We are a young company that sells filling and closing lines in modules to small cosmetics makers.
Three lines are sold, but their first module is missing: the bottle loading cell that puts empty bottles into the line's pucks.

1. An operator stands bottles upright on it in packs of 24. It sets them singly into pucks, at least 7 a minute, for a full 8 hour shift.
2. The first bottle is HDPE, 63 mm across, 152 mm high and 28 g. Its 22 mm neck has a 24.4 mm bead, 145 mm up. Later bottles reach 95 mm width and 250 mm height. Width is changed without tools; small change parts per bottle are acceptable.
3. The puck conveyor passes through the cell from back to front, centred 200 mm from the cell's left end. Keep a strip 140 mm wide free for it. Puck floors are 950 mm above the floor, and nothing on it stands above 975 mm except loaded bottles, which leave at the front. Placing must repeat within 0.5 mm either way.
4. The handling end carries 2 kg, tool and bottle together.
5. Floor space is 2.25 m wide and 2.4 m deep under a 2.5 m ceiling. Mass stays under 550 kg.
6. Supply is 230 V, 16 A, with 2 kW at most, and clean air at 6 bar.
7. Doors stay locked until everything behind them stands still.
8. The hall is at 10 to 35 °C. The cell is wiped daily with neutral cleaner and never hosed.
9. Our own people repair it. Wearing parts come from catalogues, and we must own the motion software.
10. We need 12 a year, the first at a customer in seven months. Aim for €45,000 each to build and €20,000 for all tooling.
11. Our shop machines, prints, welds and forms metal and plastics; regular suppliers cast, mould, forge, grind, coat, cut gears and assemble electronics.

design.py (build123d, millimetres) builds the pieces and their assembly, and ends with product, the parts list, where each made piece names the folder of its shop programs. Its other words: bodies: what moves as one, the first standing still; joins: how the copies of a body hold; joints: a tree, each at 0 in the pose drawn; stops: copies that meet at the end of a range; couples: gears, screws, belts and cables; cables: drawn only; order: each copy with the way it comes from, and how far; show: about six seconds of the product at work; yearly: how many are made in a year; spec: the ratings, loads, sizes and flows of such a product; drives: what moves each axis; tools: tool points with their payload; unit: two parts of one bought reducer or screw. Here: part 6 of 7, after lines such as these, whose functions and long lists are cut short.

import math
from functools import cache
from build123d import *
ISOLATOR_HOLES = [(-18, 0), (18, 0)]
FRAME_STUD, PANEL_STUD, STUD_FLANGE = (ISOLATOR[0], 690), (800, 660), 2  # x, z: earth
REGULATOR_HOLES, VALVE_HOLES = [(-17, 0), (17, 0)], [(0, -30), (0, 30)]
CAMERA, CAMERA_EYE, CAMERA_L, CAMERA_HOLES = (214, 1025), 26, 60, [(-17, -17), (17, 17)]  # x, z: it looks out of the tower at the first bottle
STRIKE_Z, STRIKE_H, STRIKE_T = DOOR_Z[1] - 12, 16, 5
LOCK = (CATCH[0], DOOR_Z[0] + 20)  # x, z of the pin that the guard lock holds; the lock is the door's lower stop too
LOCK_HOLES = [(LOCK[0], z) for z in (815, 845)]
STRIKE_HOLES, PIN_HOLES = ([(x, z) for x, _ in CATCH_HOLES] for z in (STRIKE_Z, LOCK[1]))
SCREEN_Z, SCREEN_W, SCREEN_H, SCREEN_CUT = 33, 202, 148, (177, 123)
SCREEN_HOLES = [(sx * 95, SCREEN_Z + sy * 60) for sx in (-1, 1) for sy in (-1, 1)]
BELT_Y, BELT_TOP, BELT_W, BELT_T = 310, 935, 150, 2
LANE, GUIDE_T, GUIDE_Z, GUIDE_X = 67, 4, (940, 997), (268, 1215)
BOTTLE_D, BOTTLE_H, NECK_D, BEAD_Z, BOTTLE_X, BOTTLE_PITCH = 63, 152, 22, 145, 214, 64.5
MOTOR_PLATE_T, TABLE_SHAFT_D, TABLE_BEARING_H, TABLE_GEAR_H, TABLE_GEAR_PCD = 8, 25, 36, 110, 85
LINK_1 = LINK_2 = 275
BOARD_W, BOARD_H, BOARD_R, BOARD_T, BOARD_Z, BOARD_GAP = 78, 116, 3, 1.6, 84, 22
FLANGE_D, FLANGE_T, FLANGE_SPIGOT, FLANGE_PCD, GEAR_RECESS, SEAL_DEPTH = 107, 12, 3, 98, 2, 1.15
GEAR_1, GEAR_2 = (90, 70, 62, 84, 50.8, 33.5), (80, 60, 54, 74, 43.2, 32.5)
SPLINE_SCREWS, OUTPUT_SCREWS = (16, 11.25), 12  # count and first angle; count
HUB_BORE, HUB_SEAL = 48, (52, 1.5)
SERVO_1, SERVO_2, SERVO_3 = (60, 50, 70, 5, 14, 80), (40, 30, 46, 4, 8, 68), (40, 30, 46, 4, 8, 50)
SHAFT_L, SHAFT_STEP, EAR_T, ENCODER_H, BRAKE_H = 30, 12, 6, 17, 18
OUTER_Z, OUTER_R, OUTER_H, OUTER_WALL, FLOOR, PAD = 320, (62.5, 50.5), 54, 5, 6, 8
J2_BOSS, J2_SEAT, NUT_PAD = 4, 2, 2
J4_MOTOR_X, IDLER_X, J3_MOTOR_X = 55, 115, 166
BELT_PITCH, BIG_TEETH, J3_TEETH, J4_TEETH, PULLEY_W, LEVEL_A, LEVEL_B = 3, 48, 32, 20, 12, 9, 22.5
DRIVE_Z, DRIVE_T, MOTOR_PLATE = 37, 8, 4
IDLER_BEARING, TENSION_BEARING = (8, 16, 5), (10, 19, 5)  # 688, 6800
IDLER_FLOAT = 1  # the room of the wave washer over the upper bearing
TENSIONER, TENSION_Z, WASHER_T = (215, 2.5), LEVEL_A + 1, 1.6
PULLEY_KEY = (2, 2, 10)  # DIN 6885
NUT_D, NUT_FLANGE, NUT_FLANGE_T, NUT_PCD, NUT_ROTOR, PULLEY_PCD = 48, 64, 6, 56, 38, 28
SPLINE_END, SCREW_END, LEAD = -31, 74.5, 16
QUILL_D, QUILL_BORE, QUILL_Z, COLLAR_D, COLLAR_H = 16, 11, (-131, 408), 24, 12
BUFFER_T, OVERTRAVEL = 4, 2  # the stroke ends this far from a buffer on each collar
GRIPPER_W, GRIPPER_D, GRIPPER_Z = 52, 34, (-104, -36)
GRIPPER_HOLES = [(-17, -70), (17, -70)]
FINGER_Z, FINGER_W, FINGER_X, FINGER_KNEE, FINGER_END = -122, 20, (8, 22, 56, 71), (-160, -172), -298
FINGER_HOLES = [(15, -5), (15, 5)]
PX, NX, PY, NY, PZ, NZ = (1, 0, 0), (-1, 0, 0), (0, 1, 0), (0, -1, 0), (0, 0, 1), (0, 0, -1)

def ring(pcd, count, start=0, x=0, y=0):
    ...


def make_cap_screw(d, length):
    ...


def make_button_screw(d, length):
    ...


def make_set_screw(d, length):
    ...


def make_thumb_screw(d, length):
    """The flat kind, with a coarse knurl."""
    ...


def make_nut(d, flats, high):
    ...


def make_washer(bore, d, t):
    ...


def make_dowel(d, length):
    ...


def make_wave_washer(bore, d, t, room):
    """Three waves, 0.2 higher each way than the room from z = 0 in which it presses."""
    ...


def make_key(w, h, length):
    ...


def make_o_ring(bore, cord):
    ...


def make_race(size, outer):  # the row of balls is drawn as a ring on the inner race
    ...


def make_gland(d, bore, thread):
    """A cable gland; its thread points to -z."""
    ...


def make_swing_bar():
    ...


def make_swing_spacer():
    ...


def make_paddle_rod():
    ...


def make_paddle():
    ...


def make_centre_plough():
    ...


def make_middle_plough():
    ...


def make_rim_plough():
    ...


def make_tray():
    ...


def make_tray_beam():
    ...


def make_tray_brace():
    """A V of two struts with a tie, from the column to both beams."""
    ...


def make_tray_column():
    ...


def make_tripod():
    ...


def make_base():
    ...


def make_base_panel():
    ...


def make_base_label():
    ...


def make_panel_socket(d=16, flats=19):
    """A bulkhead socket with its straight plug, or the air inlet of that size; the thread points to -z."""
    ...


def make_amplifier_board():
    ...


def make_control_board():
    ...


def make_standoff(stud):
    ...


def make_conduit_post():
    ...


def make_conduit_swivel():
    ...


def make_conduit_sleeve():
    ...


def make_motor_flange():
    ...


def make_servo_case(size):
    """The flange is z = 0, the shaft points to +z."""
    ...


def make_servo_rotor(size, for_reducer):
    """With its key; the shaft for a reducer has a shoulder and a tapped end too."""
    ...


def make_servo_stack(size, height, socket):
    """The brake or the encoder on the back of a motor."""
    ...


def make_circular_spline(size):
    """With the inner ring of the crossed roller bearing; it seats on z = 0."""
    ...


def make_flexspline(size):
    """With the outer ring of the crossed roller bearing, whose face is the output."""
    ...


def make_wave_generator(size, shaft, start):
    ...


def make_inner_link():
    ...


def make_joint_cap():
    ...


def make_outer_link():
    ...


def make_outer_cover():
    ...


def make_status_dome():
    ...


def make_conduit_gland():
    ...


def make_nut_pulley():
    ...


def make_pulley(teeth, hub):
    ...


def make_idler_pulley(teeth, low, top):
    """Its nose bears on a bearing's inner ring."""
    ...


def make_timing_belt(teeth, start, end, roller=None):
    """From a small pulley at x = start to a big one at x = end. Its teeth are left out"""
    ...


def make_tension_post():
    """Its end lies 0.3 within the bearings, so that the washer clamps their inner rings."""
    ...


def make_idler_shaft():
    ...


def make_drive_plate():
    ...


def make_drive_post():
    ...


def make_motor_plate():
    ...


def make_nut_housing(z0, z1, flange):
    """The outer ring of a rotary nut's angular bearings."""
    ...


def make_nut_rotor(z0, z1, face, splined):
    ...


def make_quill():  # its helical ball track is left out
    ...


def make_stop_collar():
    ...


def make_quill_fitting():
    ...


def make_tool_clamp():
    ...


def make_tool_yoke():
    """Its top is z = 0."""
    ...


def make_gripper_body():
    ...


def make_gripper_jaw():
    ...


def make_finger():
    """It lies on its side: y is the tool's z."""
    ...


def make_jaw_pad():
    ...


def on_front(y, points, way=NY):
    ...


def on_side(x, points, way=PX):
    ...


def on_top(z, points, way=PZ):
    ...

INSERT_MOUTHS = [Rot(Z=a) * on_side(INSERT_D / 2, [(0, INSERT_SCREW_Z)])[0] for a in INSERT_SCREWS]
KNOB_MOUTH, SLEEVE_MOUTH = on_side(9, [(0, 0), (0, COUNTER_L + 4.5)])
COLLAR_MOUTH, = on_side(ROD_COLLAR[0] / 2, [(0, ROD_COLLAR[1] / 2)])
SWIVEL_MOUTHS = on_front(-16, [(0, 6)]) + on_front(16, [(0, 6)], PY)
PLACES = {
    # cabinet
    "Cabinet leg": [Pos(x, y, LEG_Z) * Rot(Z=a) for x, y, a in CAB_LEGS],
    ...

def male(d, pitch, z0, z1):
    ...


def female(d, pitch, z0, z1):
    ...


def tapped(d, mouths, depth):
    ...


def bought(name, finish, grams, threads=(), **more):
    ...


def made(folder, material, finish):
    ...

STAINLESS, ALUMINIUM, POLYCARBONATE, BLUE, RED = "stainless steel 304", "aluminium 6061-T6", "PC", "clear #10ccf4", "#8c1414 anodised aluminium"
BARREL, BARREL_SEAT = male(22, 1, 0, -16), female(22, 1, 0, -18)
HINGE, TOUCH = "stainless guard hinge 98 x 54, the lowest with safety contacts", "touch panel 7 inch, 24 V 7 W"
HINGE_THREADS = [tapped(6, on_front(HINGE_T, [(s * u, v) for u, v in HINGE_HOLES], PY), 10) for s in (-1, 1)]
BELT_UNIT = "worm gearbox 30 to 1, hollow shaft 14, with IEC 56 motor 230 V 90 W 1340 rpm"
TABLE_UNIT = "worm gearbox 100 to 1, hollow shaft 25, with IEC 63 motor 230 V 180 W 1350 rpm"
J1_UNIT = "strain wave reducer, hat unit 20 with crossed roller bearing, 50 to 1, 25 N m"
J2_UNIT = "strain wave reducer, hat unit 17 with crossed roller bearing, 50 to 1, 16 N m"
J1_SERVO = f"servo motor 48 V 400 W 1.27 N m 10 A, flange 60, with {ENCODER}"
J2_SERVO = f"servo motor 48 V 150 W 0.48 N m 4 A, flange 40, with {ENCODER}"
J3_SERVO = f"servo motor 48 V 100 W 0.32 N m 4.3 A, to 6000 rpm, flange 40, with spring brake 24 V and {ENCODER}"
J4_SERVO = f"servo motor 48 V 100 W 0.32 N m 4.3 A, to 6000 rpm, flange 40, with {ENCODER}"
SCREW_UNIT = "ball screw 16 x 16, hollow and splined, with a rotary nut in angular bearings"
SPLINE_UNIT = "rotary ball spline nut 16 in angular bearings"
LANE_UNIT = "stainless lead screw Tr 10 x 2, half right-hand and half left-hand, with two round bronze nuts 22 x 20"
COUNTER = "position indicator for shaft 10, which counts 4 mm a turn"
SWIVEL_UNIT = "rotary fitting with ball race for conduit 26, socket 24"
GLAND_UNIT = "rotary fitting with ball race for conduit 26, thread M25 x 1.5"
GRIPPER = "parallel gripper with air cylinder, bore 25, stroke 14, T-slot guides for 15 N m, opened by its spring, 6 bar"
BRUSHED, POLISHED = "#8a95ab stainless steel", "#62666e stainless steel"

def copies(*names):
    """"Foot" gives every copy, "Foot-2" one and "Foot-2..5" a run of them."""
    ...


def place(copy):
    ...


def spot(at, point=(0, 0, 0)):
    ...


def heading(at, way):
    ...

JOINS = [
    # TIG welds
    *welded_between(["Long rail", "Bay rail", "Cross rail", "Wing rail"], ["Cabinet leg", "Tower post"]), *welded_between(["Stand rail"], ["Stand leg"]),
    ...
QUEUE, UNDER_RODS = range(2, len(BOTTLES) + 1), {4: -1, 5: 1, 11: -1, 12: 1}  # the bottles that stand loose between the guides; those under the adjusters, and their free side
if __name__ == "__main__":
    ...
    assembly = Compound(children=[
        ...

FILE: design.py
        *[at * make_button_screw(5, 16) for at in PLACES["Bridge screw"]],  # Bridge screw
        *[at * make_swing_bar() for at in PLACES["Swing bar"]],  # Swing bar
        *[at * make_swing_spacer() for at in PLACES["Swing spacer"]],  # Swing spacer
        *[at * make_cap_screw(6, 25) for at in PLACES["Swing screw"]],  # Swing screw
        *[at * make_paddle_rod() for at in PLACES["Paddle rod"]],  # Paddle rod
        *[at * make_paddle() for at in PLACES["Paddle"]],  # Paddle
        *[at * make_centre_plough() for at in PLACES["Centre plough"]],  # Centre plough
        *[at * make_middle_plough() for at in PLACES["Middle plough"]],  # Middle plough
        *[at * make_rim_plough() for at in PLACES["Rim plough"]],  # Rim plough
        *[at * make_cap_screw(6, 16) for at in PLACES["Paddle screw"]],  # Paddle screw
        *[at * make_tray_beam() for at in PLACES["Tray beam"]],  # Tray beam
        *[at * make_tray_brace() for at in PLACES["Tray brace"]],  # Tray brace
        *[at * make_tray_column() for at in PLACES["Tray column"]],  # Tray column
        *[at * make_tripod() for at in PLACES["Tripod"]],  # Tripod
        *[at * make_tray() for at in PLACES["Tray"]],  # Tray
        *[at * make_base() for at in PLACES["Arm base"]],  # Arm base
        *[at * make_dowel(8, 24) for at in PLACES["Base dowel"]],  # Base dowel
        *[at * make_cap_screw(8, 25) for at in PLACES["Base screw"]],  # Base screw
        *[at * make_cap_screw(8, 10) for at in PLACES["Shoulder stop"]],  # Shoulder stop
        *[at * make_button_screw(4, 8) for at in PLACES["Base side screw"]],  # Base side screw
        *[at * make_base_label() for at in PLACES["Base label"]],  # Base label
        *[at * make_base_panel() for at in PLACES["Base panel"]],  # Base panel
        *[at * make_button_screw(4, 10) for at in PLACES["Base panel screw"]],  # Base panel screw
        *[at * make_panel_socket(22, 27) for at in PLACES["Power socket"]],  # Power socket
        *[at * make_nut(22, 27, 5) for at in PLACES["Power socket nut"]],  # Power socket nut
        *[at * make_panel_socket() for at in PLACES["Base socket"]],  # Base socket
        *[at * make_panel_socket() for at in PLACES["Network socket"]],  # Network socket
        *[at * make_panel_socket() for at in PLACES["Air inlet"]],  # Air inlet
        *[at * make_nut(16, 19, 4) for at in PLACES["Socket nut"]],  # Socket nut
        *[at * make_standoff(6) for at in PLACES["Board standoff"]],  # Board standoff
        *[at * make_control_board() for at in PLACES["Control board"]],  # Control board
        *[at * make_amplifier_board() for at in PLACES["Amplifier board"]],  # Amplifier board
        *[at * make_button_screw(3, 8) for at in PLACES["Board screw"]],  # Board screw
        *[at * make_conduit_post() for at in PLACES["Conduit post"]],  # Conduit post
        *[at * make_cap_screw(4, 12) for at in PLACES["Conduit post screw"]],  # Conduit post screw
        *[at * make_conduit_swivel() for at in PLACES["Conduit swivel"]],  # Conduit swivel
        *[at * make_conduit_sleeve() for at in PLACES["Swivel sleeve"]],  # Swivel sleeve
        *[at * make_set_screw(3, 4) for at in PLACES["Swivel screw"]],  # Swivel screw
        *[at * make_motor_flange() for at in PLACES["Motor flange"]],  # Motor flange
        *[at * make_cap_screw(4, 20) for at in PLACES["Motor flange screw"]],  # Motor flange screw
        *[at * make_o_ring(52, 1.5) for at in PLACES["J1 seal"]],  # J1 seal
        *[at * make_circular_spline(GEAR_1) for at in PLACES["J1 circular spline"]],  # J1 circular spline
        *[at * make_flexspline(GEAR_1) for at in PLACES["J1 flexspline"]],  # J1 flexspline
        *[at * make_wave_generator(GEAR_1, SERVO_1[4], SHAFT_STEP - FLANGE_SPIGOT - FLANGE_T + GEAR_RECESS) for at in PLACES["J1 wave generator"]],  # J1 wave generator
        *[at * make_cap_screw(3, 16) for at in PLACES["J1 spline screw"]],  # J1 spline screw
        *[at * make_servo_case(SERVO_1) for at in PLACES["J1 motor"]],  # J1 motor
        *[at * make_servo_rotor(SERVO_1, True) for at in PLACES["J1 rotor"]],  # J1 rotor
        *[at * make_servo_stack(SERVO_1, ENCODER_H, True) for at in PLACES["J1 encoder"]],  # J1 encoder
        *[at * make_cap_screw(5, 12) for at in PLACES["J1 motor screw"]],  # J1 motor screw
        *[at * make_washer(5.3, 20, 2) for at in PLACES["J1 shaft washer"]],  # J1 shaft washer
        *[at * make_cap_screw(5, 12) for at in PLACES["J1 shaft screw"]],  # J1 shaft screw
        *[at * make_inner_link() for at in PLACES["Inner link"]],  # Inner link
        *[at * make_cap_screw(3, 16) for at in PLACES["J1 output screw"]],  # J1 output screw
        *[at * make_cap_screw(3, 20) for at in PLACES["J2 output screw"]],  # J2 output screw
        *[at * make_o_ring(*HUB_SEAL) for at in PLACES["Hub seal"]],  # Hub seal
        *[at * make_joint_cap() for at in PLACES["Joint cap"]],  # Joint cap
        *[at * make_button_screw(3, 8) for at in PLACES["Joint cap screw"]],  # Joint cap screw
        *[at * make_o_ring(45, 1.5) for at in PLACES["J2 seal"]],  # J2 seal
        *[at * make_circular_spline(GEAR_2) for at in PLACES["J2 circular spline"]],  # J2 circular spline
        *[at * make_flexspline(GEAR_2) for at in PLACES["J2 flexspline"]],  # J2 flexspline
        *[at * make_wave_generator(GEAR_2, SERVO_2[4], SHAFT_STEP - PAD - J2_SEAT) for at in PLACES["J2 wave generator"]],  # J2 wave generator
        *[at * make_cap_screw(3, 12) for at in PLACES["J2 spline screw"]],  # J2 spline screw
        *[at * make_servo_case(SERVO_2) for at in PLACES["J2 motor"]],  # J2 motor
        *[at * make_servo_rotor(SERVO_2, True) for at in PLACES["J2 rotor"]],  # J2 rotor
        *[at * make_servo_stack(SERVO_2, ENCODER_H, True) for at in PLACES["J2 encoder"]],  # J2 encoder
        *[at * make_cap_screw(4, 10) for at in PLACES["J2 motor screw"]],  # J2 motor screw
        *[at * make_washer(3.2, 14, 1.5) for at in PLACES["J2 shaft washer"]],  # J2 shaft washer
        *[at * make_cap_screw(3, 12) for at in PLACES["J2 shaft screw"]],  # J2 shaft screw
        *[at * make_outer_link() for at in PLACES["Outer link"]],  # Outer link
        *[at * make_cap_screw(6, 6) for at in PLACES["Elbow stop"]],  # Elbow stop
        *[at * make_nut_housing(SPLINE_END, FLOOR, -NUT_PAD - NUT_FLANGE_T) for at in PLACES["Spline nut housing"]],  # Spline nut housing
        *[at * make_nut_rotor(SPLINE_END, FLOOR, LEVEL_A, True) for at in PLACES["Spline nut"]],  # Spline nut
        *[at * make_cap_screw(4, 14) for at in PLACES["Spline nut screw"]],  # Spline nut screw
        *[at * make_nut_housing(DRIVE_Z, SCREW_END, DRIVE_Z + DRIVE_T) for at in PLACES["Screw nut housing"]],  # Screw nut housing
        *[at * make_nut_rotor(DRIVE_Z, SCREW_END, LEVEL_B + PULLEY_W, False) for at in PLACES["Screw nut"]],  # Screw nut
        *[at * make_quill() for at in PLACES["Quill"]],  # Quill
        *[at * make_cap_screw(4, 14) for at in PLACES["Screw nut screw"]],  # Screw nut screw
        *[at * make_nut_pulley() for at in PLACES["Nut pulley"]],  # Nut pulley
        *[at * make_cap_screw(3, 12) for at in PLACES["Nut pulley screw"]],  # Nut pulley screw
        *[at * make_idler_shaft() for at in PLACES["Idler shaft"]],  # Idler shaft
        *[at * make_key(*PULLEY_KEY) for at in PLACES["Idler key"]],  # Idler key
        *[at * make_race(IDLER_BEARING, False) for at in PLACES["Idler bearing inner"]],  # Idler bearing inner
        *[at * make_race(IDLER_BEARING, True) for at in PLACES["Idler bearing outer"]],  # Idler bearing outer
        *[at * make_wave_washer(13.2, 15.8, 0.2, IDLER_FLOAT) for at in PLACES["Idler wave washer"]],  # Idler wave washer
        *[at * make_idler_pulley(J4_TEETH, PAD - LEVEL_A, PULLEY_W) for at in PLACES["Small idler pulley"]],  # Small idler pulley
        *[at * make_idler_pulley(BIG_TEETH, 0, DRIVE_Z - LEVEL_B) for at in PLACES["Large idler pulley"]],  # Large idler pulley
        *[at * make_drive_post() for at in PLACES["Drive post"]],  # Drive post
        *[at * make_drive_plate() for at in PLACES["Drive plate"]],  # Drive plate
        *[at * make_cap_screw(5, 45) for at in PLACES["Drive plate screw"]],  # Drive plate screw
        *[at * make_tension_post() for at in PLACES["Tension post"]],  # Tension post
        *[at * make_race(TENSION_BEARING, False) for at in PLACES["Tension bearing inner"]],  # Tension bearing inner
        *[at * make_race(TENSION_BEARING, True) for at in PLACES["Tension bearing outer"]],  # Tension bearing outer
        *[at * make_washer(4.3, 12, 1) for at in PLACES["Roller washer"]],  # Roller washer
        *[at * make_button_screw(4, 6) for at in PLACES["Roller screw"]],  # Roller screw
        *[at * make_washer(6.4, 12, WASHER_T) for at in PLACES["Tension washer"]],  # Tension washer
        *[at * make_cap_screw(6, 20) for at in PLACES["Tension screw"]],  # Tension screw
        *[at * make_motor_plate() for at in PLACES["Motor plate"]],  # Motor plate
        *[at * make_cap_screw(4, 10) for at in PLACES["Motor plate screw"]],  # Motor plate screw
        *[at * make_servo_case(SERVO_3) for at in PLACES["J3 motor"]],  # J3 motor
        *[at * make_servo_rotor(SERVO_3, False) for at in PLACES["J3 rotor"]],  # J3 rotor
        *[at * make_servo_stack(SERVO_3, BRAKE_H, False) for at in PLACES["J3 brake"]],  # J3 brake
        *[at * make_servo_stack(SERVO_3, ENCODER_H, True) for at in PLACES["J3 encoder"]],  # J3 encoder
        *[at * make_servo_case(SERVO_3) for at in PLACES["J4 motor"]],  # J4 motor
        *[at * make_servo_rotor(SERVO_3, False) for at in PLACES["J4 rotor"]],  # J4 rotor
        *[at * make_servo_stack(SERVO_3, ENCODER_H, True) for at in PLACES["J4 encoder"]],  # J4 encoder
        *[at * make_cap_screw(4, 10) for at in PLACES["Quill motor screw"]],  # Quill motor screw
        *[at * make_pulley(J3_TEETH, 8) for at in PLACES["J3 pulley"]],  # J3 pulley
        *[at * make_pulley(J4_TEETH, 8) for at in PLACES["J4 pulley"]],  # J4 pulley
        *[at * make_set_screw(3, 4) for at in PLACES["Pulley set screw"]],  # Pulley set screw
        *[at * make_timing_belt(J3_TEETH, J3_MOTOR_X, LINK_2) for at in PLACES["J3 belt"]],  # J3 belt
        *[at * make_timing_belt(J4_TEETH, J4_MOTOR_X, IDLER_X) for at in PLACES["J4 first belt"]],  # J4 first belt
        *[at * make_timing_belt(J4_TEETH, IDLER_X, LINK_2, TENSIONER) for at in PLACES["J4 second belt"]],  # J4 second belt
        *[at * make_outer_cover() for at in PLACES["Outer cover"]],  # Outer cover
        *[at * make_cap_screw(4, 10) for at in PLACES["Cover screw"]],  # Cover screw
        *[at * make_conduit_gland() for at in PLACES["Conduit gland"]],  # Conduit gland
        *[at * make_conduit_sleeve() for at in PLACES["Gland sleeve"]],  # Gland sleeve
        *[at * make_nut(25, 30, 5) for at in PLACES["Conduit gland nut"]],  # Conduit gland nut
        *[at * make_gland(12, 4.2, 8) for at in PLACES["Air fitting"]],  # Air fitting
        *[at * make_nut(12, 17, 4) for at in PLACES["Air fitting nut"]],  # Air fitting nut
        *[at * make_status_dome() for at in PLACES["Status dome"]],  # Status dome
        *[at * make_nut(22, 27, 5) for at in PLACES["Status dome nut"]],  # Status dome nut
        *[at * make_stop_collar() for at in PLACES["Stop collar"]],  # Stop collar
        *[at * make_set_screw(4, 5) for at in PLACES["Collar screw"]],  # Collar screw
        *[at * make_washer(QUILL_D + 0.2, COLLAR_D - 1, BUFFER_T) for at in PLACES["Quill buffer"]],  # Quill buffer
        *[at * make_quill_fitting() for at in PLACES["Quill fitting"]],  # Quill fitting
        *[at * make_tool_clamp() for at in PLACES["Tool clamp"]],  # Tool clamp
        *[at * make_cap_screw(6, 30) for at in PLACES["Tool clamp screw"]],  # Tool clamp screw
        *[at * make_tool_yoke() for at in PLACES["Tool yoke"]],  # Tool yoke
        *[at * make_cap_screw(5, 35) for at in PLACES["Yoke screw"]],  # Yoke screw
        *[at * make_gripper_body() for at in PLACES["Gripper body"]],  # Gripper body
        *[at * make_gripper_jaw() for at in PLACES["Gripper jaw"]],  # Gripper jaw
        *[at * make_button_screw(5, 16) for at in PLACES["Gripper screw"]],  # Gripper screw
        *[at * make_finger() for at in PLACES["Finger"]],  # Finger
        *[at * make_cap_screw(4, 35) for at in PLACES["Finger screw"]],  # Finger screw
        *[at * make_jaw_pad() for at in PLACES["Jaw pad"]],  # Jaw pad
        *[at * make_thumb_screw(4, 20) for at in PLACES["Jaw pad screw"]],  # Jaw pad screw
    ])


def hinge(name, on, at, axis=PZ, **more):
    return {"name": name, "type": "hinge", "on": on, "moves": more.pop("moves", name), "at": spot(at), "axis": heading(at, axis), **more}


def slide(name, on, at, axis, travel, **more):
    return {"name": name, "type": "slide", "on": on, "moves": more.pop("moves", name), "at": spot(at), "axis": heading(at, axis), "range": list(travel), **more}


def taken_out(i):
    """The lane is emptied before it is set to another bottle. One that stands under an adjuster leaves aslant, after its neighbour."""
    over_guide, side = GUIDE_Z[1] - BELT_TOP + 10, UNDER_RODS.get(i, 0)
    high = over_guide + BOTTLE_H + 10
    way = Vector(side * BOTTLE_PITCH, 0, high if i in map(sum, UNDER_RODS.items()) else over_guide)
    return slide(f"bottle {i}", "frame", place(f"Bottle-{i}"), tuple(way.normalized()), (0, round(way.length)), loose=True, **({"after": {f"bottle {i + side}": high}} if side else {}))


product = {
    "name": "Bottle loading cell with a SCARA arm",
    "yearly": 12,
    "pieces": {
        # cabinet
        "Cabinet leg": made("cabinet_leg", STAINLESS, "stainless steel"),
        "Tower post": made("tower_post", STAINLESS, "stainless steel"),
        "Long rail": made("long_rail", STAINLESS, "stainless steel"),
        "Bay rail": made("bay_rail", STAINLESS, "stainless steel"),
        "Cross rail": made("cross_rail", STAINLESS, "stainless steel"),
        "Wing rail": made("wing_rail", STAINLESS, "stainless steel"),
        "Tube end": made("tube_end", STAINLESS, "stainless steel"),
        "Floor sheet": made("floor_sheet", STAINLESS, "stainless steel"),
        "Foot": bought("stainless levelling foot M12 x 95, base 64, 500 kg", "stainless steel", 260, male(12, 1.75, 40, 135)),
        "Foot nut": {"bought": "ISO4035 M12", "finish": "stainless steel"},
        "Deck": made("deck", STAINLESS, "stainless steel"),
        "Deck screw": {"bought": "ISO10642 M6x60", "finish": "stainless steel"},
        "Deck nut": {"bought": "ISO4032 M6", "finish": "stainless steel"},
        "Deck grommet": bought("rubber sleeve grommet for a 32 mm hole", "black rubber", 3, material="rubber"),
        "Arm plate": made("arm_plate", ALUMINIUM, "black anodised aluminium"),
        "Arm plate screw": {"bought": "ISO10642 M12x30", "finish": "stainless steel"},
        "Arm grommet": bought("rubber edge strip, for a slot 120 x 32", "black rubber", 12, material="rubber"),
        "Front panel": made("front_panel", STAINLESS, BRUSHED),
        "Right panel": made("right_panel", STAINLESS, BRUSHED),
        "Rear panel": made("rear_panel", STAINLESS, BRUSHED),
        "Left panel": made("left_panel", STAINLESS, BRUSHED),
        "Tower front": made("tower_front", STAINLESS, BRUSHED),
        "Tower side": made("tower_side", STAINLESS, BRUSHED),
        "Tower back": made("tower_back", STAINLESS, BRUSHED),
        "Panel screw": {"bought": "ISO7380 M4x8", "finish": "stainless steel"},
        "Rating plate": made("rating_plate", ALUMINIUM, "#4d7f9c paint"),
        "Isolator knob": bought("coupling handle of a main switch, 22 mm, which lets go of the shaft only when off", "red plastic", 35, BARREL),
        "Isolator nut": bought("panel nut M22 x 1", "black plastic", 3, female(22, 1, 0, 5)),
        "Isolator plate": made("isolator_plate", STAINLESS, "stainless steel"),
        "Isolator": bought("main switch, 2 poles, 230 V 20 A, with terminal covers and shaft 6", "grey plastic", 135, tapped(4, on_top(0, ISOLATOR_HOLES), 8)),
        "Isolator screw": {"bought": "ISO7380 M4x8", "finish": "stainless steel"},
        "Cable gland": bought("cable gland M16 x 1.5", "grey plastic", 8, male(16, 1.5, 0, -9)),
        "Deck gland": bought("cable gland M16 x 1.5, long thread", "white plastic", 9, male(16, 1.5, 0, -16)),
        "Gland nut": bought("lock nut for a gland, M16 x 1.5", "grey plastic", 2, female(16, 1.5, 0, 5)),
        "Air cock knob": bought("knob of an air shut-off valve, 22 mm", "red plastic", 20, male(22, 1, 0, -24)),
        "Air cock": bought("3/2 shut-off valve with piped exhaust, 8 bar", "black plastic", 60, BARREL_SEAT),
        "Air regulator": bought("filter regulator with gauge and drain, 6 bar", "grey plastic", 420, tapped(4, on_top(0, REGULATOR_HOLES, NZ), 9)),
        "Gripper valve": bought("3/2 solenoid valve 24 V 1 W with silencer", "aluminium", 130, tapped(4, on_top(0, VALVE_HOLES, NZ), 9)),
        "Air unit screw": {"bought": "ISO7380 M4x8", "finish": "stainless steel"},
        "Camera": bought("smart camera, 5 megapixels, autofocus, with lamp, 24 V 4 W", "black paint", 180, tapped(4, on_top(0, CAMERA_HOLES), 9)),
        "Camera screw": {"bought": "ISO7380 M4x8", "finish": "stainless steel"},
        # switchgear
        "Gear plate": made("gear_plate", ALUMINIUM, "aluminium"),
        "Earth stud": {"bought": "ISO4762 M6x16", "finish": "stainless steel"},
        "Earth weld stud": bought("earth weld stud M6 x 12 with flange 13", "stainless steel", 5, male(6, 1, STUD_FLANGE, STUD_FLANGE + 12), material=STAINLESS),
        "Earth lug": bought("ring lug M6 with toothed lock washer, for the earth wire", "brass", 1),
        "Earth nut": {"bought": "ISO4032 M6", "finish": "stainless steel"},
        "Gear plate screw": {"bought": "ISO7380 M4x8", "finish": "stainless steel"},
        "Top hat rail": bought("top hat rail 35 x 7.5, 680 long", "zinc steel", 240),
        "Top hat screw": {"bought": "ISO7380 M4x6", "finish": "stainless steel"},
        "Arm supply": bought("power supply 230 V to 48 V 20 A 960 W, 30 A for 4 s", "aluminium", 2470),
        "Logic supply": bought("power supply 230 V to 24 V 10 A 240 W", "aluminium", 750),
        "Contactor": bought("contactor, 3 poles, 230 V 18 A, coil 24 V", "grey plastic", 350),
        "Breaker": bought("circuit breaker (fuse), 2 poles, 230 V 16 A", "white plastic", 230),
        "End clamp": bought("screw end clamp for a top hat rail", "grey plastic", 15),
        "Shunt regulator": bought("shunt regulator with braking resistor, 48 V, 50 W", "aluminium", 450),
        "Belt inverter": bought("frequency inverter 230 V 0.2 kW", "black plastic", 1000),
        "Table inverter": bought("frequency inverter 230 V 0.4 kW", "black plastic", 1100),
        "Controller": bought("PLC with 24 inputs and 16 outputs, 24 V 10 W", "black plastic", 650),
        "Network switch": bought("Ethernet hub, 5 ports, 24 V 3 W", "black plastic", 200),
        "Safety relay": bought("safety relay, two channels, with instant and delayed outputs, 24 V 4 W", "yellow plastic", 320),
        "Terminal block": bought("terminal blocks with earth terminals, 24 x 4 mm2", "grey plastic", 250),
        "Branch breaker": bought("electronic circuit breaker (fuse), 24 V, 8 channels of 0.5 to 3 A", "grey plastic", 420),
        # guard
        "Guard front": made("guard_front", POLYCARBONATE, BLUE),
        "Guard corner": made("guard_corner", POLYCARBONATE, BLUE),
        "Guard right": made("guard_right", POLYCARBONATE, BLUE),
        "Guard left": made("guard_left", POLYCARBONATE, BLUE),
        "Guard back": made("guard_back", POLYCARBONATE, BLUE),
        "Guard roof": made("guard_roof", POLYCARBONATE, BLUE),
        "Guard bracket": made("guard_bracket", STAINLESS, "stainless steel"),
        "Bracket screw": {"bought": "ISO7380 M6x12", "finish": "stainless steel"},
        "Guard washer": bought("stainless washer with an EPDM face, 6.4 x 19 x 3", "stainless steel", 3),
        "Guard screw": {"bought": "ISO7380 M6x25", "finish": "stainless steel"},
        "Guard nut": bought("lock nut with nylon insert ISO 10511, M6", "stainless steel", 2.4, female(6, 1, 0, 6)),
        "Guard stay": made("guard_stay", STAINLESS, "stainless steel"),
        "Stay screw": {"bought": "ISO4762 M6x55", "finish": "stainless steel"},
        "Door": made("door", POLYCARBONATE, BLUE),
        "Rear door": made("rear_door", POLYCARBONATE, BLUE),
        "Hinge post leaf": bought(HINGE, "stainless steel", 260, HINGE_THREADS[0]),
        "Hinge switch leaf": bought(HINGE, "stainless steel", 280, HINGE_THREADS[0]),
        "Hinge door leaf": bought(HINGE, "stainless steel", 220, HINGE_THREADS[1]),
        "Hinge washer": bought("stainless washer with an EPDM face, 6.4 x 19 x 3", "stainless steel", 3),
        "Hinge screw": {"bought": "ISO7380 M6x20", "finish": "stainless steel"},
        "Handle block": made("handle_block", ALUMINIUM, "aluminium"),
        "Rear handle block": made("rear_handle_block", ALUMINIUM, "aluminium"),
        "Handle tube": made("handle_tube", STAINLESS, "stainless steel"),
        "Handle washer": bought("stainless washer with an EPDM face, 8.4 x 25 x 3", "stainless steel", 5),
        "Handle screw": {"bought": "ISO7380 M8x25", "finish": "stainless steel"},
        "Door catch": bought("magnetic door catch 44 x 46, pull 50 N", "light grey plastic", 40, tapped(6, on_top(0, [(-14, 0), (14, 0)], NZ), 10)),
        "Door strike": made("door_strike", "stainless steel 430", "stainless steel"),
        "Guard lock": bought("guard lock with two safety contacts, locked by its spring and freed by its solenoid, 24 V 5 W, holds 1000 N", "#30353d plastic", 190, tapped(6, on_top(0, [(0, z - LOCK[1]) for _, z in LOCK_HOLES], NZ), 10)),
        "Lock pin": bought("coded pin of a guard lock, on its plate", "stainless steel", 30, tapped(4, on_top(0, [(x - LOCK[0], 0) for x, _ in PIN_HOLES], NZ), STRIKE_T)),
        "Strike washer": bought("stainless washer with an EPDM face, 4.3 x 12 x 3", "stainless steel", 1),
        "Strike screw": {"bought": "ISO7380 M4x16", "finish": "stainless steel"},
        "Fitting washer": bought("stainless washer with an EPDM face, 6.4 x 19 x 3", "stainless steel", 3),
        "Fitting screw": {"bought": "ISO7380 M6x20", "finish": "stainless steel"},
        # operator box
        "Box post": made("box_post", STAINLESS, "stainless steel"),
        "Post flange": made("post_flange", STAINLESS, "stainless steel"),
        "Post foot screw": {"bought": "ISO4762 M6x16", "finish": "stainless steel"},
        "Operator box": made("operator_box", STAINLESS, "stainless steel"),
        "Box floor": made("box_floor", STAINLESS, "stainless steel"),
        "Box roof": made("box_roof", STAINLESS, "stainless steel"),
        "Box screw": {"bought": "ISO7380 M6x12", "finish": "stainless steel"},
        "Box pillar": made("box_pillar", ALUMINIUM, "aluminium"),
        "Operator lid": made("operator_lid", STAINLESS, "stainless steel"),
        "Lid gasket": bought("self-adhesive EPDM foam strip 6 x 3", "black rubber", 4, material="EPDM foam"),
        "Lid screw": {"bought": "ISO7380 M4x8", "finish": "stainless steel"},
        "Touch panel": bought(TOUCH, "#20242c plastic", 560, tapped(4, on_top(0, [(x, y - SCREEN_Z) for x, y in SCREEN_HOLES], NZ), 6.8)),
        "Touch glass": bought(TOUCH, "#cfe8e4 plastic", 60),
        "Legend plate": bought("legend holder with a blank plate, 22 mm", "light grey plastic", 3),
        "Start button": bought("lit push button head, 22 mm", "white plastic", 18, BARREL),
        "Reset button": bought("lit push button head, 22 mm, blue", "blue plastic", 18, BARREL),
        "Key switch": bought("key switch head, 22 mm, with its key", "black plastic", 50, BARREL),
        "Stop button": bought("emergency stop head, 22 mm, mushroom 40", "red plastic", 35, BARREL),
        "Stop label": bought("emergency stop backing disc 60", "yellow plastic", 3),
        "Service socket": bought("USB panel socket with cap, 22 mm", "black plastic", 20, BARREL),
        "Service socket nut": bought("panel nut M22 x 1", "black plastic", 3, female(22, 1, 0, 5)),
        "Contact block": bought("collar with two contact blocks, 24 V 3 A", "black plastic", 30, BARREL_SEAT),
        "Lit contact block": bought("collar with two contact blocks, 24 V 3 A, and a light module", "black plastic", 40, BARREL_SEAT),
        # conveyor
        "Beam": made("beam", "aluminium 6063-T6", "aluminium"),
        "Slider plate": made("slider_plate", STAINLESS, "stainless steel"),
        "Transfer plate": made("transfer_plate", STAINLESS, "stainless steel"),
        "Cheek": made("cheek", ALUMINIUM, "aluminium"),
        "Drive cheek": made("drive_cheek", ALUMINIUM, "aluminium"),
        "Cheek screw": {"bought": "ISO4762 M6x25", "finish": "stainless steel"},
        "Take up": made("take_up", ALUMINIUM, "aluminium"),
        "Take up screw": {"bought": "ISO7380 M6x25", "finish": "stainless steel"},
        "Jack screw": {"bought": "ISO4762 M6x30", "finish": "stainless steel"},
        "Tail roller": made("tail_roller", ALUMINIUM, "aluminium"),
        "Drive roller": made("drive_roller", ALUMINIUM, "aluminium"),
        "Roller bearing inner": {"bought": "BEARING 6002"},
        "Roller bearing outer": {"bought": "BEARING 6002"},
        "Roller wave washer": bought("wave washer for a bearing of 32, 28 x 31.6 x 0.4, free height 3.5", "stainless steel", 0.6, material="spring steel", flexible=True),
        "Roller key": bought("parallel key DIN 6885 A 5 x 5 x 25", "steel", 5),
        "Belt": bought("endless polyurethane conveyor belt 150 x 2", "#2a86e0 plastic", 900, material="rubber", flexible=True),
        "Belt gearbox": bought(BELT_UNIT, "aluminium", 650),
        "Belt worm wheel": bought(BELT_UNIT, "steel", 300),
        "Belt motor": bought(BELT_UNIT, "aluminium", 2300),
        "Belt motor rotor": bought(BELT_UNIT, "steel", 700),
        "Belt motor cowl": bought(BELT_UNIT, "zinc steel", 120),
        "Gearbox screw": {"bought": "ISO4762 M5x80", "finish": "stainless steel"},
        "Support": made("support", STAINLESS, "stainless steel"),
        "Support screw": {"bought": "ISO7380 M6x20", "finish": "stainless steel"},
        "Support foot screw": {"bought": "ISO4762 M6x14", "finish": "stainless steel"},
        "Sensor plate": made("sensor_plate", STAINLESS, "stainless steel"),
        "Sensor plate screw": {"bought": "ISO7380 M6x16", "finish": "stainless steel"},
        "Photocell": bought("diffuse photoelectric sensor M12, 24 V 0.5 W", "#1c2f9a plastic", 25, male(12, 1, 0, -12)),
        "Photocell nut": bought("sensor nut M12 x 1", "steel", 3, female(12, 1, 0, 4)),
        "Upright": made("upright", STAINLESS, "stainless steel"),
        "Upright screw": {"bought": "ISO4762 M8x25", "finish": "stainless steel"},
        "Cross clamp": made("cross_clamp", ALUMINIUM, "aluminium"),
        "Nut clamp": made("nut_clamp", ALUMINIUM, "aluminium"),
        "Clamp screw": {"bought": "ISO4026 M6x8", "finish": "stainless steel"},
        "Cross rod": bought(LANE_UNIT, "stainless steel", 240, material=STAINLESS),
        "Guide nut": bought(LANE_UNIT, "bronze", 55, material="bronze"),
        "Rod collar": bought("set collar DIN 705 A 10", "stainless steel", 17, tapped(5, [COLLAR_MOUTH], 5)),
        "Rod collar screw": {"bought": "ISO4026 M5x5", "finish": "stainless steel"},
        "Rod knob": bought("fluted knob 32, bore 10", "#f0a000 plastic", 20, tapped(4, [KNOB_MOUTH], 4)),
        "Position counter": bought(COUNTER, "light grey plastic", 30),
        "Counter sleeve": bought(COUNTER, "stainless steel", 25, tapped(4, [SLEEVE_MOUTH], 4)),
        "Rod set screw": {"bought": "ISO4026 M4x4", "finish": "stainless steel"},
        "Hanger": made("hanger", STAINLESS, "stainless steel"),
        "Front guide": made("front_guide", STAINLESS, BRUSHED),
        "Rear guide": made("rear_guide", STAINLESS, BRUSHED),
        "Scraper leaf": made("scraper_leaf", "stainless spring steel 301", POLISHED),
        "Leaf screw": {"bought": "ISO7380 M3x4", "finish": "stainless steel"},
        "Stop plate": made("stop_plate", ALUMINIUM, "black anodised aluminium"),
        "Stop spacer": made("stop_spacer", STAINLESS, "stainless steel"),
        "Stop foot screw": {"bought": "ISO4762 M6x45", "finish": "stainless steel"},
        "Stop block": made("stop_block", ALUMINIUM, RED),
        "Stop block screw": {"bought": "ISO4762 M6x20", "finish": "stainless steel"},
        "Stop post": made("stop_post", ALUMINIUM, RED),
        "Stop post screw": {"bought": "ISO4762 M8x40", "finish": "stainless steel"},
        "Stop pad": made("stop_pad", "acetal (POM)", "#19b58a plastic"),
        "Stop pad screw": {"bought": "ISO4762 M5x45", "finish": "stainless steel"},
        "Bottle": bought("HDPE bottle 400 ml, empty", "white plastic", 28, material="HDPE", prop=True),
        # rotary table
        "Stand leg": made("stand_leg", STAINLESS, POLISHED),
        "Stand rail": made("stand_rail", STAINLESS, POLISHED),
        "Spoke": made("spoke", STAINLESS, POLISHED),
        "Motor bed": made("motor_bed", STAINLESS, POLISHED),
        "Apron": made("apron", STAINLESS, POLISHED),
        "Bridge post": made("bridge_post", STAINLESS, POLISHED),
        "Wall post": made("wall_post", STAINLESS, POLISHED),
        "Apron spacer": bought("stainless spacer sleeve 4.3 x 8 x 15", "stainless steel", 4),
        "Apron screw": {"bought": "ISO7380 M4x30", "finish": "stainless steel"},
        "Table tie": made("table_tie", STAINLESS, POLISHED),
        "Tie screw": {"bought": "ISO4762 M8x16", "finish": "stainless steel"},
        "Table gearbox": bought(TABLE_UNIT, "aluminium", 2400, tapped(6, on_top(0, ring(TABLE_GEAR_PCD, 4), NZ), 9)),
        "Table worm wheel": bought(TABLE_UNIT, "steel", 1100),
        "Table motor": bought(TABLE_UNIT, "aluminium", 3400),
        "Table motor rotor": bought(TABLE_UNIT, "steel", 1000),
        "Table motor cowl": bought(TABLE_UNIT, "zinc steel", 130),
        "Table gearbox screw": {"bought": "ISO10642 M6x16", "finish": "stainless steel"},
        "Table bearing": bought("flange bearing unit UCF205", "green paint", 600),
        "Table bearing insert": bought("flange bearing unit UCF205", "steel", 200, tapped(6, INSERT_MOUTHS, 4.5)),
        "Insert screw": {"bought": "ISO4026 M6x6", "finish": "stainless steel"},
        "Table bearing screw": {"bought": "ISO4762 M10x20", "finish": "stainless steel"},
        "Table shaft": made("table_shaft", STAINLESS, "stainless steel"),
        "Table key": bought("parallel key DIN 6885 A 8 x 7 x 40", "steel", 17),
        "Table hub": made("table_hub", ALUMINIUM, "aluminium"),
        "Hub pin": bought("stainless spring pin ISO 8752, 6 x 50", "stainless steel", 7),
        "Disc backing": made("disc_backing", ALUMINIUM, "aluminium"),
        "Disc": made("disc", STAINLESS, "stainless steel"),
        "Disc screw": {"bought": "ISO7380 M8x25", "finish": "stainless steel"},
        "Right wall": made("right_wall", STAINLESS, POLISHED),
        "Left wall": made("left_wall", STAINLESS, POLISHED),
        "Wall screw": {"bought": "ISO10642 M4x16", "finish": "stainless steel"},
        "Wall nut": {"bought": "ISO4032 M4", "finish": "stainless steel"},
        "Bridge": made("bridge", STAINLESS, POLISHED),
        "Bridge screw": {"bought": "ISO7380 M5x16", "finish": "stainless steel"},
        "Swing bar": made("swing_bar", STAINLESS, POLISHED),
        "Swing spacer": made("swing_spacer", STAINLESS, "stainless steel"),
        "Swing screw": {"bought": "ISO4762 M6x25", "finish": "stainless steel"},
        "Paddle rod": made("paddle_rod", STAINLESS, "stainless steel"),
        "Paddle": made("paddle", STAINLESS, POLISHED),
        "Centre plough": made("centre_plough", STAINLESS, POLISHED),
        "Middle plough": made("middle_plough", STAINLESS, POLISHED),
        "Rim plough": made("rim_plough", STAINLESS, POLISHED),
        "Paddle screw": {"bought": "ISO4762 M6x16", "finish": "stainless steel"},
        "Tray beam": made("tray_beam", STAINLESS, POLISHED),
        "Tray brace": made("tray_brace", STAINLESS, POLISHED),
        "Tray column": made("tray_column", STAINLESS, POLISHED),
        "Tripod": bought("conveyor tripod base with clamp for tube 48.3, with its feet", "black plastic", 1700, material="PA6-GF30"),
        "Tray": made("tray", STAINLESS, POLISHED),
        # arm: base and shoulder
        "Arm base": made("arm_base", "aluminium A356", "#9aa3ab paint"),
        "Base dowel": {"bought": "ISO2338 8x24", "finish": "stainless steel"},
        "Base screw": {"bought": "ISO4762 M8x25", "finish": "stainless steel"},
        "Shoulder stop": {"bought": "ISO4762 M8x10", "finish": "stainless steel"},
        "Base side screw": {"bought": "ISO7380 M4x8", "finish": "stainless steel"},
        "Base label": made("base_label", ALUMINIUM, "aluminium"),
        "Base panel": made("base_panel", ALUMINIUM, "black anodised aluminium"),
        "Base panel screw": {"bought": "ISO7380 M4x10", "finish": "stainless steel"},
        "Power socket": bought("keyed panel socket M22 with its plug, four poles in pairs, 60 V 60 A", "black plastic", 45, male(22, 1, 0, -12)),

        "Power socket nut": bought("panel nut M22 x 1", "black plastic", 3, female(22, 1, 0, 5)),
        "Base socket": bought("keyed panel socket M16 with its plug, seven poles, 60 V 5 A", "black plastic", 25, male(16, 1.5, 0, -12)),
        "Network socket": bought("Ethernet panel socket M16 with its plug", "black plastic", 25, male(16, 1.5, 0, -12)),
        "Air inlet": bought("bulkhead push-in fitting M16 x 1.5 for tube 4", "steel", 25, male(16, 1.5, 0, -12)),
        "Socket nut": bought("panel nut M16 x 1.5", "steel", 4, female(16, 1.5, 0, 4)),
        "Board standoff": bought("hexagon standoff M3 x 22, male and female", "brass", 4, male(3, 0.5, 0, -6) + female(3, 0.5, BOARD_GAP, BOARD_GAP - 8)),
        "Control board": made("control_board", "FR4", "green"),
        "Amplifier board": made("amplifier_board", "FR4", "green"),
        "Board screw": {"bought": "ISO7380 M3x8", "finish": "stainless steel"},
        "Conduit post": made("conduit_post", ALUMINIUM, "black anodised aluminium"),
        "Conduit post screw": {"bought": "ISO4762 M4x12", "finish": "stainless steel"},
        "Conduit swivel": bought(SWIVEL_UNIT, "black anodised aluminium", 50, tapped(3, SWIVEL_MOUTHS, 4)),
        "Swivel sleeve": bought(SWIVEL_UNIT, "black plastic", 12, material="PA6"),
        "Swivel screw": {"bought": "ISO4026 M3x4", "finish": "stainless steel"},
        "Motor flange": made("motor_flange", ALUMINIUM, "aluminium"),
        "Motor flange screw": {"bought": "ISO4762 M4x20", "finish": "blackened steel"},  # class 12.9
        "J1 seal": {"bought": "ORING 52x1.5"},
        "J1 circular spline": bought(J1_UNIT, "steel", 350, tapped(3, on_top(0, ring(GEAR_1[2], *SPLINE_SCREWS), NZ), 9)),
        "J1 flexspline": bought(J1_UNIT, "steel", 360, tapped(3, on_top(GEAR_1[5], ring(GEAR_1[3], OUTPUT_SCREWS)), 10)),
        "J1 wave generator": bought(J1_UNIT, "steel", 100),
        "J1 spline screw": {"bought": "ISO4762 M3x16", "finish": "blackened steel"},  # class 12.9
        "J1 motor": bought(J1_SERVO, "black paint", 850),
        "J1 rotor": bought(J1_SERVO, "steel", 300, female(5, 0.8, SHAFT_L, SHAFT_L - 12)),
        "J1 encoder": bought(J1_SERVO, "red plastic", 60),
        "J1 motor screw": {"bought": "ISO4762 M5x12", "finish": "stainless steel"},
        "J1 shaft washer": bought("shaft end washer 5.3 x 20 x 2", "steel", 4),
        "J1 shaft screw": {"bought": "ISO4762 M5x12", "finish": "stainless steel"},
        # arm: inner link and elbow
        "Inner link": made("inner_link", "aluminium A356", "#4a5058 paint"),
        "J1 output screw": {"bought": "ISO4762 M3x16", "finish": "blackened steel"},  # class 12.9
        "J2 output screw": {"bought": "ISO4762 M3x20", "finish": "blackened steel"},  # class 12.9
        "Hub seal": {"bought": "ORING 52x1.5"},
        "Joint cap": made("joint_cap", ALUMINIUM, "black anodised aluminium"),
        "Joint cap screw": {"bought": "ISO7380 M3x8", "finish": "stainless steel"},
        "J2 seal": {"bought": "ORING 45x1.5"},
        "J2 circular spline": bought(J2_UNIT, "steel", 190, tapped(3, on_top(0, ring(GEAR_2[2], *SPLINE_SCREWS), NZ), 9)),
        "J2 flexspline": bought(J2_UNIT, "steel", 210, tapped(3, on_top(GEAR_2[5], ring(GEAR_2[3], OUTPUT_SCREWS)), 10)),
        "J2 wave generator": bought(J2_UNIT, "steel", 50),
        "J2 spline screw": {"bought": "ISO4762 M3x12", "finish": "blackened steel"},  # class 12.9
        "J2 motor": bought(J2_SERVO, "black paint", 420),
        "J2 rotor": bought(J2_SERVO, "steel", 130, female(3, 0.5, SHAFT_L, SHAFT_L - 12)),
        "J2 encoder": bought(J2_SERVO, "red plastic", 35),
        "J2 motor screw": {"bought": "ISO4762 M4x10", "finish": "stainless steel"},
        "J2 shaft washer": bought("shaft end washer 3.2 x 14 x 1.5", "steel", 2),
        "J2 shaft screw": {"bought": "ISO4762 M3x12", "finish": "stainless steel"},
        # arm: outer link and quill
        "Outer link": made("outer_link", "aluminium A356", "#30353d paint"),
        "Elbow stop": {"bought": "ISO4762 M6x6", "finish": "stainless steel"},
        "Spline nut housing": bought(SPLINE_UNIT, "blackened steel", 200),
        "Spline nut": bought(SPLINE_UNIT, "steel", 170, tapped(3, on_top(LEVEL_A, ring(PULLEY_PCD, 4)), 8)),
        "Spline nut screw": {"bought": "ISO4762 M4x14", "finish": "stainless steel"},
        "Screw nut housing": bought(SCREW_UNIT, "steel", 210),
        "Screw nut": bought(SCREW_UNIT, "steel", 170, tapped(3, on_top(LEVEL_B + PULLEY_W, ring(PULLEY_PCD, 4), NZ), 8)),
        "Quill": bought(SCREW_UNIT, "chrome", 420, material="bearing steel"),
        "Screw nut screw": {"bought": "ISO4762 M4x14", "finish": "stainless steel"},
        "Nut pulley": bought("timing pulley HTD 3M, 48 teeth, with bolt circle 28", "aluminium", 42),
        "Nut pulley screw": {"bought": "ISO4762 M3x12", "finish": "stainless steel"},
        "Idler shaft": made("idler_shaft", "steel C45", "blackened steel"),
        "Idler key": bought("parallel key DIN 6885 A 2 x 2 x 10", "steel", 0.3),
        "Idler bearing inner": {"bought": "BEARING 688"},
        "Idler bearing outer": {"bought": "BEARING 688"},
        "Idler wave washer": bought("wave washer for a bearing of 16, 13.2 x 15.8 x 0.2, free height 1.8", "steel", 0.1, material="spring steel", flexible=True),
        "Small idler pulley": bought("timing pulley HTD 3M, 20 teeth, keyed bore 8, no hub", "aluminium", 7, tapped(3, on_side(8, [(0, PULLEY_W / 2)]), 4)),
        "Large idler pulley": bought("timing pulley HTD 3M, 48 teeth, keyed bore 8, no hub", "aluminium", 50, tapped(3, on_side(22, [(0, PULLEY_W / 2)]), 18)),
        "Drive post": made("drive_post", ALUMINIUM, "aluminium"),
        "Drive plate": made("drive_plate", ALUMINIUM, "aluminium"),
        "Drive plate screw": {"bought": "ISO4762 M5x45", "finish": "stainless steel"},
        "Tension post": made("tension_post", "steel C45", "blackened steel"),
        "Tension bearing inner": {"bought": "BEARING 6800"},
        "Tension bearing outer": {"bought": "BEARING 6800"},
        "Roller washer": bought("large washer ISO 7093, 4.3 x 12 x 1", "stainless steel", 0.8),
        "Roller screw": {"bought": "ISO7380 M4x6", "finish": "stainless steel"},
        "Tension washer": {"bought": "ISO7089 M6", "finish": "stainless steel"},
        "Tension screw": {"bought": "ISO4762 M6x20", "finish": "stainless steel"},
        "Motor plate": made("motor_plate", STAINLESS, "stainless steel"),
        "Motor plate screw": {"bought": "ISO4762 M4x10", "finish": "stainless steel"},
        "J3 motor": bought(J3_SERVO, "black paint", 310),
        "J3 rotor": bought(J3_SERVO, "steel", 95),
        "J3 brake": bought(J3_SERVO, "zinc steel", 170),
        "J3 encoder": bought(J3_SERVO, "red plastic", 35),
        "J4 motor": bought(J4_SERVO, "black paint", 310),
        "J4 rotor": bought(J4_SERVO, "steel", 95),
        "J4 encoder": bought(J4_SERVO, "red plastic", 35),
        "Quill motor screw": {"bought": "ISO4762 M4x10", "finish": "stainless steel"},
        "J3 pulley": bought("timing pulley HTD 3M, 32 teeth, keyed bore 8", "aluminium", 24, tapped(3, on_side(8, [(0, PULLEY_W + 4)]), 4)),
        "J4 pulley": bought("timing pulley HTD 3M, 20 teeth, keyed bore 8", "aluminium", 10, tapped(3, on_side(8, [(0, PULLEY_W + 4)]), 4)),
        "Pulley set screw": {"bought": "ISO4026 M3x4", "finish": "stainless steel"},
        "J3 belt": bought("timing belt HTD 3M, 9 wide, 339 long", "black rubber", 8, material="rubber", flexible=True),
        "J4 first belt": bought("timing belt HTD 3M, 9 wide, 225 long", "black rubber", 5, material="rubber", flexible=True),
        "J4 second belt": bought("timing belt HTD 3M, 9 wide, 432 long", "black rubber", 10, material="rubber", flexible=True),
        "Outer cover": made("outer_cover", "PA12", "#aab2b9 paint"),
        "Cover screw": {"bought": "ISO4762 M4x10", "finish": "stainless steel"},
        "Conduit gland": bought(GLAND_UNIT, "black anodised aluminium", 22, male(25, 1.5, 0, -9)),
        "Gland sleeve": bought(GLAND_UNIT, "black plastic", 12, material="PA6"),
        "Conduit gland nut": bought("lock nut for a gland, M25 x 1.5", "black plastic", 4, female(25, 1.5, 0, 5)),
        "Air fitting": bought("bulkhead push-in fitting M12 x 1 for tube 4", "steel", 14, male(12, 1, 0, -8)),
        "Air fitting nut": bought("sensor nut M12 x 1", "steel", 3, female(12, 1, 0, 4)),
        "Status dome": bought("status lamp, dome 42, 24 V 1 W, which is a push button too", "#40e060 plastic", 25, male(22, 1, 0, -10)),
        "Status dome nut": bought("panel nut M22 x 1", "black plastic", 3, female(22, 1, 0, 5)),
        "Stop collar": made("stop_collar", STAINLESS, "stainless steel"),
        "Collar screw": {"bought": "ISO4026 M4x5", "finish": "stainless steel"},
        "Quill buffer": bought("polyurethane buffer ring 16.2 x 23 x 4, 90 Shore A", "black rubber", 1, material="rubber"),
        "Quill fitting": bought("guide bush for tube 4, with stem 11", "steel", 9),
        # tool
        "Tool clamp": made("tool_clamp", ALUMINIUM, RED),
        "Tool clamp screw": {"bought": "ISO4762 M6x30", "finish": "stainless steel"},
        "Tool yoke": made("tool_yoke", ALUMINIUM, RED),
        "Yoke screw": {"bought": "ISO4762 M5x35", "finish": "stainless steel"},
        "Gripper body": bought(GRIPPER, "aluminium", 330, tapped(5, on_front(-GRIPPER_D / 2, GRIPPER_HOLES) + on_front(GRIPPER_D / 2, GRIPPER_HOLES, PY), 10)),
        "Gripper jaw": bought(GRIPPER, "steel", 35, tapped(4, on_top(FINGER_Z, FINGER_HOLES, NZ), 6.5)),
        "Gripper screw": {"bought": "ISO7380 M5x16", "finish": "stainless steel"},
        "Finger": made("finger", ALUMINIUM, RED),
        "Finger screw": {"bought": "ISO4762 M4x35", "finish": "stainless steel"},
        "Jaw pad": made("jaw_pad", "acetal (POM)", "white plastic"),
        "Jaw pad screw": bought("stainless knurled thumb screw, flat, M4 x 20, head 16", "stainless steel", 7, male(4, 0.7, 0, -20)),
    },
    "bodies": {
        "frame": copies("Cabinet leg-1"),
        "door": copies("Door", "Hinge door leaf-1..3", "Hinge washer-7..12", "Hinge screw-7..12", "Handle block", "Handle tube-1", "Handle washer-1..2", "Handle screw-1..2", "Door strike", "Lock pin-1",
            "Strike washer-1..4", "Strike screw-1..4"),
        "rear door": copies("Rear door", "Hinge door leaf-4..6", "Hinge washer-19..24", "Hinge screw-19..24", "Rear handle block", "Handle tube-2", "Handle washer-3..4", "Handle screw-3..4", "Lock pin-2",
            "Strike washer-5..6", "Strike screw-5..6"),
        "inner knob": copies("Cross rod-1", "Rod collar-1..2", "Rod collar screw-1..2", "Rod knob-1", "Counter sleeve-1", "Rod set screw-1..2"),
        "outer knob": copies("Cross rod-2", "Rod collar-3..4", "Rod collar screw-3..4", "Rod knob-2", "Counter sleeve-2", "Rod set screw-3..4"),
        "front guide": copies("Front guide", "Hanger-1", "Hanger-3", "Nut clamp-1", "Nut clamp-3", "Guide nut-1", "Guide nut-3", "Clamp screw-5..6", "Clamp screw-9..10"),
        "rear guide": copies("Rear guide", "Scraper leaf", "Leaf screw", "Hanger-2", "Hanger-4", "Nut clamp-2", "Nut clamp-4", "Guide nut-2", "Guide nut-4", "Clamp screw-7..8", "Clamp screw-11..12"),
        "swivel sleeve": copies("Swivel sleeve"),
        **{f"bottle {i}": [f"Bottle-{i}"] for i in QUEUE},
        "gland sleeve": copies("Gland sleeve"),
        "tail roller": copies("Tail roller", "Roller bearing inner-1..2"),
        "drive roller": copies("Drive roller", "Roller bearing inner-3..4", "Roller key", "Belt worm wheel"),
        "belt rotor": copies("Belt motor rotor"),
        "left jaw": copies("Bottle-19", "Gripper jaw-2", "Finger-2", "Finger screw-3..4", "Jaw pad-2", "Jaw pad screw-3..4"),
        "disc": copies("Table worm wheel", "Table bearing insert", "Insert screw", "Table shaft", "Table key", "Table hub", "Hub pin", "Disc backing", "Disc", "Disc screw"),
        "table rotor": copies("Table motor rotor"),
        "inner link": copies("J1 flexspline", "Inner link", "J1 output screw", "J2 output screw", "Hub seal", "Joint cap", "Joint cap screw", "J2 flexspline"),
        "J1 rotor": copies("J1 wave generator", "J1 rotor", "J1 shaft washer", "J1 shaft screw"),
        "outer link": copies("J2 seal", "J2 circular spline", "J2 spline screw", "J2 motor", "J2 encoder", "J2 motor screw", "Outer link", "Elbow stop", "Spline nut housing", "Spline nut screw",
            "Screw nut housing", "Screw nut screw", "Idler bearing outer", "Idler wave washer", "Drive post", "Drive plate", "Drive plate screw", "Tension post", "Tension bearing inner",
            "Roller washer", "Roller screw", "Tension washer", "Tension screw", "Motor plate", "Motor plate screw", "J3 motor", "J3 brake", "J3 encoder", "J4 motor",
            "J4 encoder", "Quill motor screw", "J3 belt", "J4 first belt", "J4 second belt", "Outer cover", "Cover screw", "Conduit gland", "Conduit gland nut",
            "Air fitting", "Air fitting nut", "Status dome", "Status dome nut"),
        "J2 rotor": copies("J2 wave generator", "J2 rotor", "J2 shaft washer", "J2 shaft screw"),
        "spline nut": copies("Spline nut", "Nut pulley-1", "Nut pulley screw-1..4"),
        "screw nut": copies("Screw nut", "Nut pulley-2", "Nut pulley screw-5..8"),
        "quill": copies("Quill", "Stop collar", "Collar screw", "Quill buffer", "Quill fitting", "Tool clamp", "Tool clamp screw", "Tool yoke", "Yoke screw", "Gripper body", "Gripper screw"),
        "idler": copies("Idler shaft", "Idler key", "Idler bearing inner", "Small idler pulley", "Large idler pulley", "Pulley set screw-3..4"),
        "tension roller": copies("Tension bearing outer"),
        "J3 rotor": copies("J3 rotor", "J3 pulley", "Pulley set screw-1"),
        "J4 rotor": copies("J4 rotor", "J4 pulley", "Pulley set screw-2"),
        "right jaw": copies("Gripper jaw-1", "Finger-1", "Finger screw-1..2", "Jaw pad-1", "Jaw pad screw-1..2"),
    },
    "joins": JOINS,
